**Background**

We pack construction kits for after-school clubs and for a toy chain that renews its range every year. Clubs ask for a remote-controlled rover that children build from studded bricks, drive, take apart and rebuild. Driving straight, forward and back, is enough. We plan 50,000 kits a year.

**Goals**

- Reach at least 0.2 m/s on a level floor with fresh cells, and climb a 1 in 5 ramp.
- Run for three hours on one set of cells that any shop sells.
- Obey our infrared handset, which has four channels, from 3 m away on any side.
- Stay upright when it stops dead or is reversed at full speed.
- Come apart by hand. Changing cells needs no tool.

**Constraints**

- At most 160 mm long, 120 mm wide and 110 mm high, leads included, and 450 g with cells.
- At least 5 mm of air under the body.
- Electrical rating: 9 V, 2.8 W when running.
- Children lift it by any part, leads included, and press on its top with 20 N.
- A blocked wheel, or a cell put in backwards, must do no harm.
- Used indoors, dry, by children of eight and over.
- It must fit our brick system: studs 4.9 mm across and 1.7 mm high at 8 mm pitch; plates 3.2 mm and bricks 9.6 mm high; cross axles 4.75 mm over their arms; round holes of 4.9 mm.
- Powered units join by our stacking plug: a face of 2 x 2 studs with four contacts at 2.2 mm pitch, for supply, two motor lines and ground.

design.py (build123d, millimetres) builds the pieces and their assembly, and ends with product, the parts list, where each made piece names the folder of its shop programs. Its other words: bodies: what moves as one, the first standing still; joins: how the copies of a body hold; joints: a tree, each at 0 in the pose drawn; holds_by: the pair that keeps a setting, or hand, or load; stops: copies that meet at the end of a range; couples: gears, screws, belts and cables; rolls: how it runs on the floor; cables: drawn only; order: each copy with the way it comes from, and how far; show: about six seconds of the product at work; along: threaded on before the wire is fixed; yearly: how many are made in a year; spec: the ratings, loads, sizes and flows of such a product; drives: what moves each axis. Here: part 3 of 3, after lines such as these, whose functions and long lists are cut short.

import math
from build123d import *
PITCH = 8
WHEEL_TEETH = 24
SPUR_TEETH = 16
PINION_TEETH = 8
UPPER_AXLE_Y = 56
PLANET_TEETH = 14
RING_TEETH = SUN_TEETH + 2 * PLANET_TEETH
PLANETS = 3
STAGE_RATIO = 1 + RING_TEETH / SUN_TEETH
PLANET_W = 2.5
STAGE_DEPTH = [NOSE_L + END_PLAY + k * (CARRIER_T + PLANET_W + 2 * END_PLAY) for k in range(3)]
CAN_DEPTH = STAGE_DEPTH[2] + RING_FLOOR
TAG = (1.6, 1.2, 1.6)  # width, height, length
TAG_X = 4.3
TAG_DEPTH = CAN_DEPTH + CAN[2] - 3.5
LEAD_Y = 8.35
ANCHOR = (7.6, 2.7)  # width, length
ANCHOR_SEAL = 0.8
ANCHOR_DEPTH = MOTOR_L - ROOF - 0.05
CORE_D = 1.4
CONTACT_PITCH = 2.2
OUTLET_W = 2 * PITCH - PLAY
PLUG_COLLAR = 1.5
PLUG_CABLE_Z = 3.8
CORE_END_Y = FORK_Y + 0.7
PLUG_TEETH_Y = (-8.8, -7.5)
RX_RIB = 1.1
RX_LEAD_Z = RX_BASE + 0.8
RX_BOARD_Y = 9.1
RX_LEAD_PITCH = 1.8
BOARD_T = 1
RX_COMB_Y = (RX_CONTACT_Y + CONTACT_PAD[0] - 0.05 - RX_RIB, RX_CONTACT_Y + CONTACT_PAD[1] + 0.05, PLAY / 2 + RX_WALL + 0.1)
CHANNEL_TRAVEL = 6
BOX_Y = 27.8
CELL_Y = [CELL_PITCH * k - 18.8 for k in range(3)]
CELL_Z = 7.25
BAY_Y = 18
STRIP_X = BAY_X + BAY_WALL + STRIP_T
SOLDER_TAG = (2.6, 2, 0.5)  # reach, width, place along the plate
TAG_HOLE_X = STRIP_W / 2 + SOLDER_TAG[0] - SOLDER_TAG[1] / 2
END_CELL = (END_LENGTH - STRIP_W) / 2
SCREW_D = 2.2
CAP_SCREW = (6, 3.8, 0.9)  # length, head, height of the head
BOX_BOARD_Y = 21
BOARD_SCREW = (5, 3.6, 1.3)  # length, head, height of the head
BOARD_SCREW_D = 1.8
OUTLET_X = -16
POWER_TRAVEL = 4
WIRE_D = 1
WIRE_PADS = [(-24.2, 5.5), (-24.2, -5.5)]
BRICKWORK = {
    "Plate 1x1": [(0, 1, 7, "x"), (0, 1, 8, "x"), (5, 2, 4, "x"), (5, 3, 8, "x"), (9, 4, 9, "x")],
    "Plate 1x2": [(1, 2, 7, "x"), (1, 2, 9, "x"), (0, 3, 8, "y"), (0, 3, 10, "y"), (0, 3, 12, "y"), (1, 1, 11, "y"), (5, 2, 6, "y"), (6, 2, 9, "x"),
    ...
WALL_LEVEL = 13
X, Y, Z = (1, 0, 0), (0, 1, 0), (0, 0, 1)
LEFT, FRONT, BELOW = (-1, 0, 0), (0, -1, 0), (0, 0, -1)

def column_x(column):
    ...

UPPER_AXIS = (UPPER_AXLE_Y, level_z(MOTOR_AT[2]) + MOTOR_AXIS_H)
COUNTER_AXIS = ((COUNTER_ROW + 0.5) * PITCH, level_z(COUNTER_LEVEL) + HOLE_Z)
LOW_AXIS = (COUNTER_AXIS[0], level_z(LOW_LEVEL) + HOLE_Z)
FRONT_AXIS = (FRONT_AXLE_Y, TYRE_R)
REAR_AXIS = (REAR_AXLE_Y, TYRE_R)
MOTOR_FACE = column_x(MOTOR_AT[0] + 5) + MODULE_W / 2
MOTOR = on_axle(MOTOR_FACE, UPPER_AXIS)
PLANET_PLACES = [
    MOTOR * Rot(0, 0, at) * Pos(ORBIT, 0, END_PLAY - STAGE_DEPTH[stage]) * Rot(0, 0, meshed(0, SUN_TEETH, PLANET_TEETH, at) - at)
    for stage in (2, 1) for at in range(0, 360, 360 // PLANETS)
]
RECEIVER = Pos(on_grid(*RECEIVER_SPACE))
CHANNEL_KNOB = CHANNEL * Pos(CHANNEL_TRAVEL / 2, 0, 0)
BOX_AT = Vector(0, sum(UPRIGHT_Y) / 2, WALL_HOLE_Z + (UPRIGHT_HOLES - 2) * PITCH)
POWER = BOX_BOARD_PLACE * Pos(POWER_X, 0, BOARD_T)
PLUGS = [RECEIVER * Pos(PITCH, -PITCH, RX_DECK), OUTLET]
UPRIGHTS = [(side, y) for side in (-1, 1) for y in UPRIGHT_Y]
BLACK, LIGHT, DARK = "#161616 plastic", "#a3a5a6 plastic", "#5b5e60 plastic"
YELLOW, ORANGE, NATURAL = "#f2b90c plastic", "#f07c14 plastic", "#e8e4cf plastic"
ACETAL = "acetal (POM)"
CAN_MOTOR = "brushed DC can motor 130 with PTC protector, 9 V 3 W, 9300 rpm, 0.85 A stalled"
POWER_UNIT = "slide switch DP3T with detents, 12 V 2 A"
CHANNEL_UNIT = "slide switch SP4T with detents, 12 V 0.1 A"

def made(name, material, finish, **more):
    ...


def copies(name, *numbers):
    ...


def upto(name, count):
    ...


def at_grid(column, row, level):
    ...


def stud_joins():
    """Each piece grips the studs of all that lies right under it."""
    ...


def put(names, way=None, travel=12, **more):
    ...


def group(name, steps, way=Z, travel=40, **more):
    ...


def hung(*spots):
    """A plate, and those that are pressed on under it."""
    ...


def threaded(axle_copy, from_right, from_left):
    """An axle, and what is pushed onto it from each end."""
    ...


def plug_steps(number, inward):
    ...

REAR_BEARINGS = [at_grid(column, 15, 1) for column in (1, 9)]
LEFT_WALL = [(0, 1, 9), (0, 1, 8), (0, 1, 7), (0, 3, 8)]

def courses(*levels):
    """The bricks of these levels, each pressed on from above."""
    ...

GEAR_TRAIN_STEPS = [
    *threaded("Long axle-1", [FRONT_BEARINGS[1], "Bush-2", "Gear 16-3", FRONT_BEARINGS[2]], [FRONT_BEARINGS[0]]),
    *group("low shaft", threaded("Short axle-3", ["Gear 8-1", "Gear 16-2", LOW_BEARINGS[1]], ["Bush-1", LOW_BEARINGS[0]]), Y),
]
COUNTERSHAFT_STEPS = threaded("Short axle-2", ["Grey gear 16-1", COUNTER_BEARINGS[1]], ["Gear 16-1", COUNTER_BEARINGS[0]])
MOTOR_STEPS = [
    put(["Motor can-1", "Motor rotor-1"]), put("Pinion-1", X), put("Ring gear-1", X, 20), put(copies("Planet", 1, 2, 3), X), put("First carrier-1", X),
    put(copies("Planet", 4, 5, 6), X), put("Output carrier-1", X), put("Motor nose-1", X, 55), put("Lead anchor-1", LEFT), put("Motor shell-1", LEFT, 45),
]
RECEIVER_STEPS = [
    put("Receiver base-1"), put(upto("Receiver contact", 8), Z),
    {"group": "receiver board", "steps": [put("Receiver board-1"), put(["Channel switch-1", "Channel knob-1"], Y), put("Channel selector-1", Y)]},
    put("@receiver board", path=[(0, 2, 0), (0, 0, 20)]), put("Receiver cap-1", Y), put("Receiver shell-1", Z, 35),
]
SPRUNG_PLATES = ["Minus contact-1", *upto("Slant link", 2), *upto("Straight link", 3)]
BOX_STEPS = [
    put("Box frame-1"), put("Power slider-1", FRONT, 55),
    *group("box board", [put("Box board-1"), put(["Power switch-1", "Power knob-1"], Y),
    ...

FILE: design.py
ORDER = [
    *courses(0, 1),
    *group("rear axle", threaded("Long axle-2", ["Bush-4", REAR_BEARINGS[1]], ["Bush-3", REAR_BEARINGS[0]])),
    *group("gear train", GEAR_TRAIN_STEPS),
    *courses(2, 3, 4),
    *group("receiver", RECEIVER_STEPS),
    *group("motor plug", plug_steps(1, BELOW)),  # the front wall is built over it, and is lifted to change it
    *courses(5, 6),
    *group("countershaft", COUNTERSHAFT_STEPS),
    *group("motor", MOTOR_STEPS),
    *courses(7),
    # the upper gears are held in mesh, and their axle is pushed through the wall into the motor
    put("Gear 24-1", Y, 30), put("Gear 12-1", Y, 30), put("Short axle-1", X, 45),
    *courses(8, 9),
    *group("left wall", hung(*LEFT_WALL)),
    *courses(10, 11, 12, 13, 14),
    put("Gear hood-1", Z, 60), put("Gear tray-1", BELOW),
    *(step for k, way in enumerate((LEFT, X, LEFT, X), 1) for step in group(f"wheel {k}", [put(f"Wheel-{k}"), put(f"Tyre-{k}", way)], way, 20)),
    put(copies("Pin", 1, 4), LEFT), put(copies("Pin", 7, 10), X),
    *group("battery box", BOX_STEPS, LEFT, 110),
    put(copies("Upright", 3, 4), X),
    put("Box cover-1", FRONT, 50), put("Box cover-2", FRONT, 50),
    *group("supply plug", plug_steps(2, FRONT), Y, 15),
]


def ribbon(stations, starts=([],) * 4):
    """Four cores side by side, each from its own start, through stations of place, heading, the way across, and the cores' pitch if they fan out."""
    cores = []
    for k in range(4):
        through = list(starts[k])
        for place, heading, across, *pitch in stations:
            heading = Vector(heading).normalized()
            across = (Vector(across) - heading * Vector(across).dot(heading)).normalized()
            through.append(["frame", tuple(Vector(place) + across * (k - 1.5) * (pitch[0] if pitch else CORE_D)), tuple(heading)])
        cores.append({"d": CORE_D, "finish": "black plastic", "through": through})
    return cores


def into_plug(place, flip):
    """The last stations of a ribbon: the plug's collar, its inner tooth, and the forks."""
    point = lambda y: tuple((place * Pos(0, y, PLUG_CABLE_Z)).position)
    heading, across = tuple(Plane(place).y_dir), tuple(Plane(place).x_dir * flip)
    return [(point(-OUTLET_W / 2 - PLUG_COLLAR), heading, across), (point(PLUG_TEETH_Y[1]), heading, across),
            (point(CORE_END_Y), heading, across, CONTACT_PITCH)]


def in_motor(core):
    """An inner core starts on a tag and curves over the can's flat into the anchor; an outer one starts inside the anchor."""
    point = lambda x, depth: tuple((MOTOR * Pos(x, LEAD_Y, -depth)).position)
    x, side = (core - 1.5) * CORE_D, math.copysign(1, core - 1.5)
    if abs(x) > CORE_D:
        return [["frame", point(x, ANCHOR_DEPTH - ANCHOR[1] + ANCHOR_SEAL), LEFT]]
    return [["frame", point(side * (TAG_X - TAG[0] / 2), TAG_DEPTH), (0, -side, 0)], ["frame", point(x, ANCHOR_DEPTH - ANCHOR[1]), LEFT]]


LEAD_Z = UPPER_AXIS[1] + LEAD_Y
MOTOR_LEAD = [
    ((-44.2, UPPER_AXLE_Y, LEAD_Z), LEFT, Y),
    ((-49.2, UPPER_AXLE_Y, LEAD_Z + 5), Z, Y),
    ((-49.2, UPPER_AXLE_Y, 54.9), Z, Y),
    ((-44.2, UPPER_AXLE_Y, 59.9), X, Y),
    ((-36, UPPER_AXLE_Y, 59.9), X, Y),
    ((-27, 55.5, 58.2), (1, -0.15, -0.25), (0, 1, 0.9)),
    ((-18, 51.5, 56.8), (1, -0.9, 0), (0.1, 0.1, 1)),
    ((-12.6, 42, 57), (0.25, -1, 0.02), Z),
    ((-11.7, 33, 57.2), (0, -1, 0), (-0.1, 0, 1)),
    ((-12.4, 25, 56.5), (-0.17, -1, -0.15), (-0.4, 0, 1)),
    ((-14.8, 15, 54.3), (-0.15, -1, -0.25), (-1, 0, 0.5)),
    ((-15, 6.5, 51), (0.05, -1, -0.7), (-1, 0, 0.1)),
    ((-14.3, 0.4, 43.5), (0.1, -0.45, -1), LEFT),
    ((-13.3, -1.3, 35.8), (0.12, 0, -1), LEFT),
    ((-12.4, 3, 31.5), (0.08, 1, 0), LEFT),
    *into_plug(PLUGS[0], -1),
]
LEAD_START = (RECEIVER * Pos(0, RX_BOARD_Y, RX_LEAD_Z)).position
SUPPLY_LEAD = [
    (tuple(LEAD_START), FRONT, X, RX_LEAD_PITCH),
    ((LEAD_START.X, RECEIVER.position.Y + RX_COMB_Y[-1] + RX_RIB, LEAD_START.Z), FRONT, X),
    ((LEAD_START.X, 7.6, LEAD_START.Z), FRONT, X),
    ((-19.4, 2.4, 31.2), (0.25, 0, 1), X),
    ((-13.6, 3.9, 41), (0.8, 0.35, 1), (1, -0.2, -0.6)),
    ((-5.2, 10, 48.5), (1, 1.1, 0.8), (1, -0.6, -0.3)),
    ((3.2, 21.5, 54), (0.55, 1, 0.45), (0.8, -0.3, -0.7)),
    ((5.4, 31, 56.5), (0, 1, 0.1), (0.45, 0, -1)),
    ((4.5, 46, 56.5), (-0.08, 1, -0.05), (0.6, 0, -1)),
    ((1.5, 68, 54.5), (-0.2, 1, 0), (1, 0, -0.2)),
    ((-5, 86, 60), (-0.5, 0.8, 1), X),
    ((-12.5, 90.5, 77), (-0.3, 0, 1), X),
    ((-15.5, 90, 89.2), (-0.12, 0, 1), X),
    ((OUTLET_X, 84.8, 94.4), FRONT, X),
    ((OUTLET_X, BOX_AT.Y + BOX_Y + PLUG_CABLE_Z, 89.2), BELOW, X),
    *into_plug(PLUGS[1], 1),
]


def cell_wire(colour, y, z, pad):
    """From an end contact's tag, between the carrier and the cap, to the board."""
    x, top = -STRIP_X - WIRE_D / 2, BOX_BOARD_Y + BOARD_T + WIRE_D / 2
    way = [((x, y, z), Y), ((x - 0.2, BAY_Y + 1, pad[1]), Y), ((x + 3.3, top, pad[1]), X), ((pad[0], top, pad[1]), X)]
    return {"d": WIRE_D, "finish": colour, "through": [["frame", tuple(BOX_AT + Vector(place)), heading] for place, heading in way]}


def hinge(name, axis, x, on="frame"):
    return {"name": name, "type": "hinge", "on": on, "moves": name, "at": (x, *axis), "axis": X}


def gears(follows, drive, ratio, *between, **more):
    return {"follows": follows, "drive": drive, "ratio": ratio, "between": between, **more}


PLANET_CARRIERS = ["first carrier"] * PLANETS + ["motor output"] * PLANETS

product = {
    "name": "Brick-built remote-controlled rover",
    "yearly": 50000,
    "pieces": {
        **{key: value for name in BRICKWORK for key, value in made(name, "ABS", LIGHT if "Grey" in name else BLACK).items()},
        **made("Round plate 1x1", "ABS", YELLOW),
        **made("Lamp plate 1x1", "PC", "clear #f2c400 plastic"),
        **made("Upright", "ABS", DARK),
        **made("Pin", ACETAL, BLACK),
        **made("Short axle", ACETAL, BLACK),
        **made("Long axle", ACETAL, BLACK),
        **made("Bush", ACETAL, LIGHT),
        **made("Gear 24", ACETAL, "#2a2b2c plastic"),
        **made("Gear 16", "PA6", "#2a2b2c plastic"),
        **made("Grey gear 16", "PA6", LIGHT),
        **made("Gear 8", ACETAL, "#2a2b2c plastic"),
        **made("Gear 12", "PA6", BLACK),
        **made("Wheel", "ABS", "#2a2b2c plastic"),
        **made("Tyre", "TPE", "black rubber"),
        **made("Gear hood", "ABS", DARK),
        **made("Gear tray", "ABS", BLACK),
        **made("Motor nose", "ABS", DARK),
        **made("Motor shell", "ABS", LIGHT),
        **made("Ring gear", ACETAL, ORANGE),
        **made("Output carrier", ACETAL, ORANGE),
        **made("First carrier", ACETAL, NATURAL),
        **made("Planet", "PA6", NATURAL),
        **made("Pinion", "brass C360", "brass"),
        "Motor can": {"bought": CAN_MOTOR, "material": "steel", "finish": "zinc steel", "grams": 11},
        "Motor rotor": {"bought": CAN_MOTOR, "material": "steel", "finish": "copper", "grams": 6},
        **made("Lead anchor", "PVC", BLACK),
        **made("Receiver base", "ABS", DARK),
        **made("Receiver shell", "ABS", LIGHT),
        **made("Receiver cap", "PC", "#0c0a0c plastic"),
        **made("Receiver board", "FR4", "green"),
        **made("Receiver contact", "phosphor bronze", "nickel"),
        "Channel switch": {"bought": CHANNEL_UNIT, "finish": "zinc steel", "grams": 0.4},
        "Channel knob": {"bought": CHANNEL_UNIT, "finish": BLACK, "grams": 0.05},
        **made("Channel selector", "ABS", ORANGE),
        **made("Plug", "ABS", DARK),
        **made("Plug blade", "phosphor bronze", "nickel", flexible=True),
        **made("Plug floor", "ABS", DARK),
        **made("Box frame", "ABS", LIGHT),
        **made("Cell carrier", "ABS", LIGHT),
        **made("Box cap", "ABS", LIGHT),
        **made("Box cover", "ABS", "#66696b plastic"),
        "Cap screw": {"bought": "countersunk screw for plastics 2.2x6, blunt", "material": "steel", "finish": "zinc steel", "grams": 0.17,
                      "threads": [{"male": True, "d": SCREW_D, "pitch": -0.98, "from": [0, 0, -CAP_SCREW[2]], "to": [0, 0, -CAP_SCREW[0]]}]},
        "Board screw": {"bought": "pan head screw for plastics 1.8x5, blunt", "material": "steel", "finish": "zinc steel", "grams": 0.15,
                        "threads": [{"male": True, "d": BOARD_SCREW_D, "pitch": -0.8, "from": [0, 0, 0], "to": [0, 0, -BOARD_SCREW[0]]}]},
        "Cell": {"bought": "CELL AA", "grams": 23},
        **made("Cell spring", "spring steel", "nickel"),
        **made("Straight link", "steel DC01", "nickel"),
        **made("Slant link", "steel DC01", "nickel"),
        **made("Plus contact", "steel DC01", "nickel"),
        **made("Minus contact", "steel DC01", "nickel"),
        **made("Box board", "FR4", "green"),
        **made("Outlet", "ABS", DARK),
        **made("Outlet pin", "phosphor bronze", "nickel"),
        "Power switch": {"bought": POWER_UNIT, "finish": "zinc steel", "grams": 0.8},
        "Power knob": {"bought": POWER_UNIT, "finish": BLACK, "grams": 0.05},
        **made("Power slider", "ABS", ORANGE),
    },
    "bodies": {
        "frame": [],
        "motor output": ["Output carrier-1", "Short axle-1", "Gear 24-1", "Gear 12-1"],  # the small gear meshes with nothing
        "countershaft": ["Short axle-2", "Gear 16-1", "Grey gear 16-1"],
        "low shaft": ["Short axle-3", "Gear 16-2", "Gear 8-1", "Bush-1"],
        "front axle": ["Long axle-1", "Gear 16-3", "Bush-2", *copies("Wheel", 1, 2), *copies("Tyre", 1, 2)],
        "rear axle": ["Long axle-2", *copies("Bush", 3, 4), *copies("Wheel", 3, 4), *copies("Tyre", 3, 4)],
        "first carrier": ["First carrier-1"],
        "rotor": ["Motor rotor-1", "Pinion-1"],
        **{f"planet {k}": [f"Planet-{k}"] for k in range(1, 7)},
        "power switch": ["Power knob-1", "Power slider-1"],
        "channel": ["Channel knob-1", "Channel selector-1"],
    },
    "joins": [
        *stud_joins(),
        *([at_grid(*spot), "Receiver shell-1", "press"] for spot in ((1, 3, 14), (1, 2, 7))),
        ["Gear hood-1", at_grid(6, 1, 10), "press"],
        *([at_grid(*spot), "Gear tray-1", "press"] for spot in ((5, 1, 0), (5, 3, 0), (9, 1, 0))),
        *([copy, "Short axle-1", "press"] for copy in ("Output carrier-1", "Gear 24-1", "Gear 12-1")),
        *([copy, "Short axle-2", "press"] for copy in ("Gear 16-1", "Grey gear 16-1")),
        *([copy, "Short axle-3", "press"] for copy in ("Gear 16-2", "Gear 8-1", "Bush-1")),
        *([copy, "Long axle-1", "press"] for copy in ("Gear 16-3", "Bush-2", "Wheel-1", "Wheel-2")),
        *([copy, "Long axle-2", "press"] for copy in ("Bush-3", "Bush-4", "Wheel-3", "Wheel-4")),
        *([f"Tyre-{k}", f"Wheel-{k}", "press"] for k in range(1, 5)),  # stretched over the rim's ridge
        *([f"Pin-{3 * k + hole + 1}", other, "snap"] for k, (side, y) in enumerate(UPRIGHTS) for hole in range(3)
          for other in (f"Upright-{k + 1}", f"Box cap-{1 + (side < 0)}" if hole else at_grid(5 + 5 * side, y // PITCH, WALL_LEVEL))),
        ["Pinion-1", "Motor rotor-1", "press"],
        ["Motor shell-1", "Motor nose-1", "snap"],
        ["Receiver shell-1", "Receiver base-1", "snap"],
        *([copy, "Receiver board-1", "solder"] for copy in ("Channel switch-1", *upto("Receiver contact", 8))),
        *([copy, "Receiver base-1", "press"] for copy in upto("Receiver contact", 8)),
        ["Channel selector-1", "Channel knob-1", "press"],
        ["Plug-1", "Receiver shell-1", "press"],
        ["Plug-2", "Outlet-1", "press"],
        *([f"Plug blade-{k + 1}", f"Plug-{k // 4 + 1}", "press"] for k in range(8)),
        *([f"Plug floor-{k}", f"Plug-{k}", "weld"] for k in (1, 2)),
        *([copy, "Cell carrier-1", "press"] for copy in (*upto("Straight link", 3), *upto("Slant link", 2), "Plus contact-1", "Minus contact-1")),
        *([f"Cell spring-{k}", plate, "press"] for k, plate in enumerate(SPRUNG_PLATES, 1)),
        *([copy, "Box board-1", "solder"] for copy in ("Power switch-1", *upto("Outlet pin", 4))),
        *([copy, "Outlet-1", "press"] for copy in upto("Outlet pin", 4)),
        ["Power slider-1", "Power knob-1", "press"],
        *([copy, "Cell carrier-1", "snap"] for copy in upto("Box cover", 2)),
    ],

    "joints": [
        hinge("motor output", UPPER_AXIS, 0),
        hinge("countershaft", COUNTER_AXIS, column_x(7)),
        hinge("low shaft", LOW_AXIS, column_x(7)),
        hinge("front axle", FRONT_AXIS, 0),
        hinge("rear axle", REAR_AXIS, 0),
        hinge("first carrier", UPPER_AXIS, MOTOR_FACE - STAGE_DEPTH[1]),
        hinge("rotor", UPPER_AXIS, MOTOR_FACE - CAN_DEPTH),
        *(hinge(f"planet {k}", tuple(place.position)[1:], place.position.X + PLANET_W / 2, on)
          for k, (place, on) in enumerate(zip(PLANET_PLACES, PLANET_CARRIERS), 1)),
        {"name": "power switch", "type": "slide", "on": "frame", "moves": "power switch", "at": tuple(POWER.position), "axis": X,
         "range": [-POWER_TRAVEL / 2, POWER_TRAVEL / 2], "holds_by": ["Power switch-1", "Power knob-1"]},
        # set once, with a thin rod from the side, since the walls leave no room for a finger
        {"name": "channel", "type": "slide", "on": "frame", "moves": "channel", "at": tuple(CHANNEL_KNOB.position), "axis": Z,
         "range": [-CHANNEL_TRAVEL, 0], "holds_by": ["Channel switch-1", "Channel knob-1"]},
    ],
    "stops": [
        *({"joint": "power switch", "at": side * POWER_TRAVEL / 2, "between": ["Power knob-1", "Power switch-1"]} for side in (-1, 1)),
        *({"joint": "channel", "at": end, "between": ["Channel knob-1", "Channel switch-1"]} for end in (-CHANNEL_TRAVEL, 0)),
    ],
    # The outer gears turn the wheels at three quarters of the motor's speed: 206 rpm, 0.32 m/s.
    # The gear motor's stages are listed from its output inward; the power runs from the rotor outward
    "couples": [
        gears("countershaft", "motor output", -WHEEL_TEETH / SPUR_TEETH, "Gear 16-1", "Gear 24-1"),
        gears("low shaft", "countershaft", -1, "Gear 16-2", "Grey gear 16-1"),
        gears("front axle", "low shaft", -PINION_TEETH / SPUR_TEETH, "Gear 16-3", "Gear 8-1"),
        gears("first carrier", "motor output", STAGE_RATIO, "First carrier-1", "Planet-4", planet=True),
        gears("rotor", "first carrier", STAGE_RATIO, "Pinion-1", "Planet-1", planet=True),
        *(gears(f"planet {k}", on, -RING_TEETH / PLANET_TEETH, f"Planet-{k}", "Ring gear-1", planet=True) for k, on in enumerate(PLANET_CARRIERS, 1)),
    ],
    # The motor's own figures at 9 V; behind the diode and the bridge it gives about a fifth less
    "drives": [{"joint": "motor output", "by": ["Motor can-1", "Motor rotor-1"], "rated": 0.036, "peak": 0.11, "speed": 1650, "brake": False}],
    "rolls": {"along": FRONT, "wheels": [["front axle" if k < 3 else "rear axle", f"Tyre-{k}"] for k in range(1, 5)], "driven_by": "front axle"},
    # One rail: 9 V from six AA cells, 0.31 A running and about 0.7 A stalled, until the motor's protector trips.
    # Cells > black and red wire > box board: 0.75 A resettable fuse, reversing slide switch (its middle place cuts everything),
    # two diodes that feed the 9 V core in either place and block reversed cells, lamp > outlet.
    # Supply ribbon (9 V, C1, C2, ground) > receiver board: 3.3 V regulator, infrared detector, controller, channel switch, dual bridge of 1 A,
    # and a suppressor diode that takes what the motor feeds back when the rover is pushed.
    # Bridge A > right outlet > motor ribbon, whose two inner cores reach the motor. Bridge B > left outlet, which is free.
    # There is no brake, encoder or stop button: the bridge brakes by shorting the motor.
    "cables": [
        *ribbon(MOTOR_LEAD, [in_motor(core) for core in range(4)]),
        *ribbon(SUPPLY_LEAD),
        cell_wire("black plastic", CELL_Y[0] + TAG_HOLE_X, CELL_Z - END_CELL + SOLDER_TAG[2], WIRE_PADS[0]),
        cell_wire("red plastic", CELL_Y[2] + TAG_HOLE_X, END_CELL - SOLDER_TAG[2] - CELL_Z, WIRE_PADS[1]),
    ],
    "order": ORDER,
    "show": [
        {"move": {"power switch": POWER_TRAVEL / 2}, "seconds": 0.6},
        {"move": {"channel": -CHANNEL_TRAVEL}, "seconds": 0.5},
        {"move": {"motor output": -720}, "seconds": 2.2},
        {"move": {"motor output": 0}, "seconds": 2.2},
        {"move": {"power switch": 0}, "seconds": 0.5},
    ],
    "spec": {"grams": 370, "volts": 9, "watts": 2.8},
}
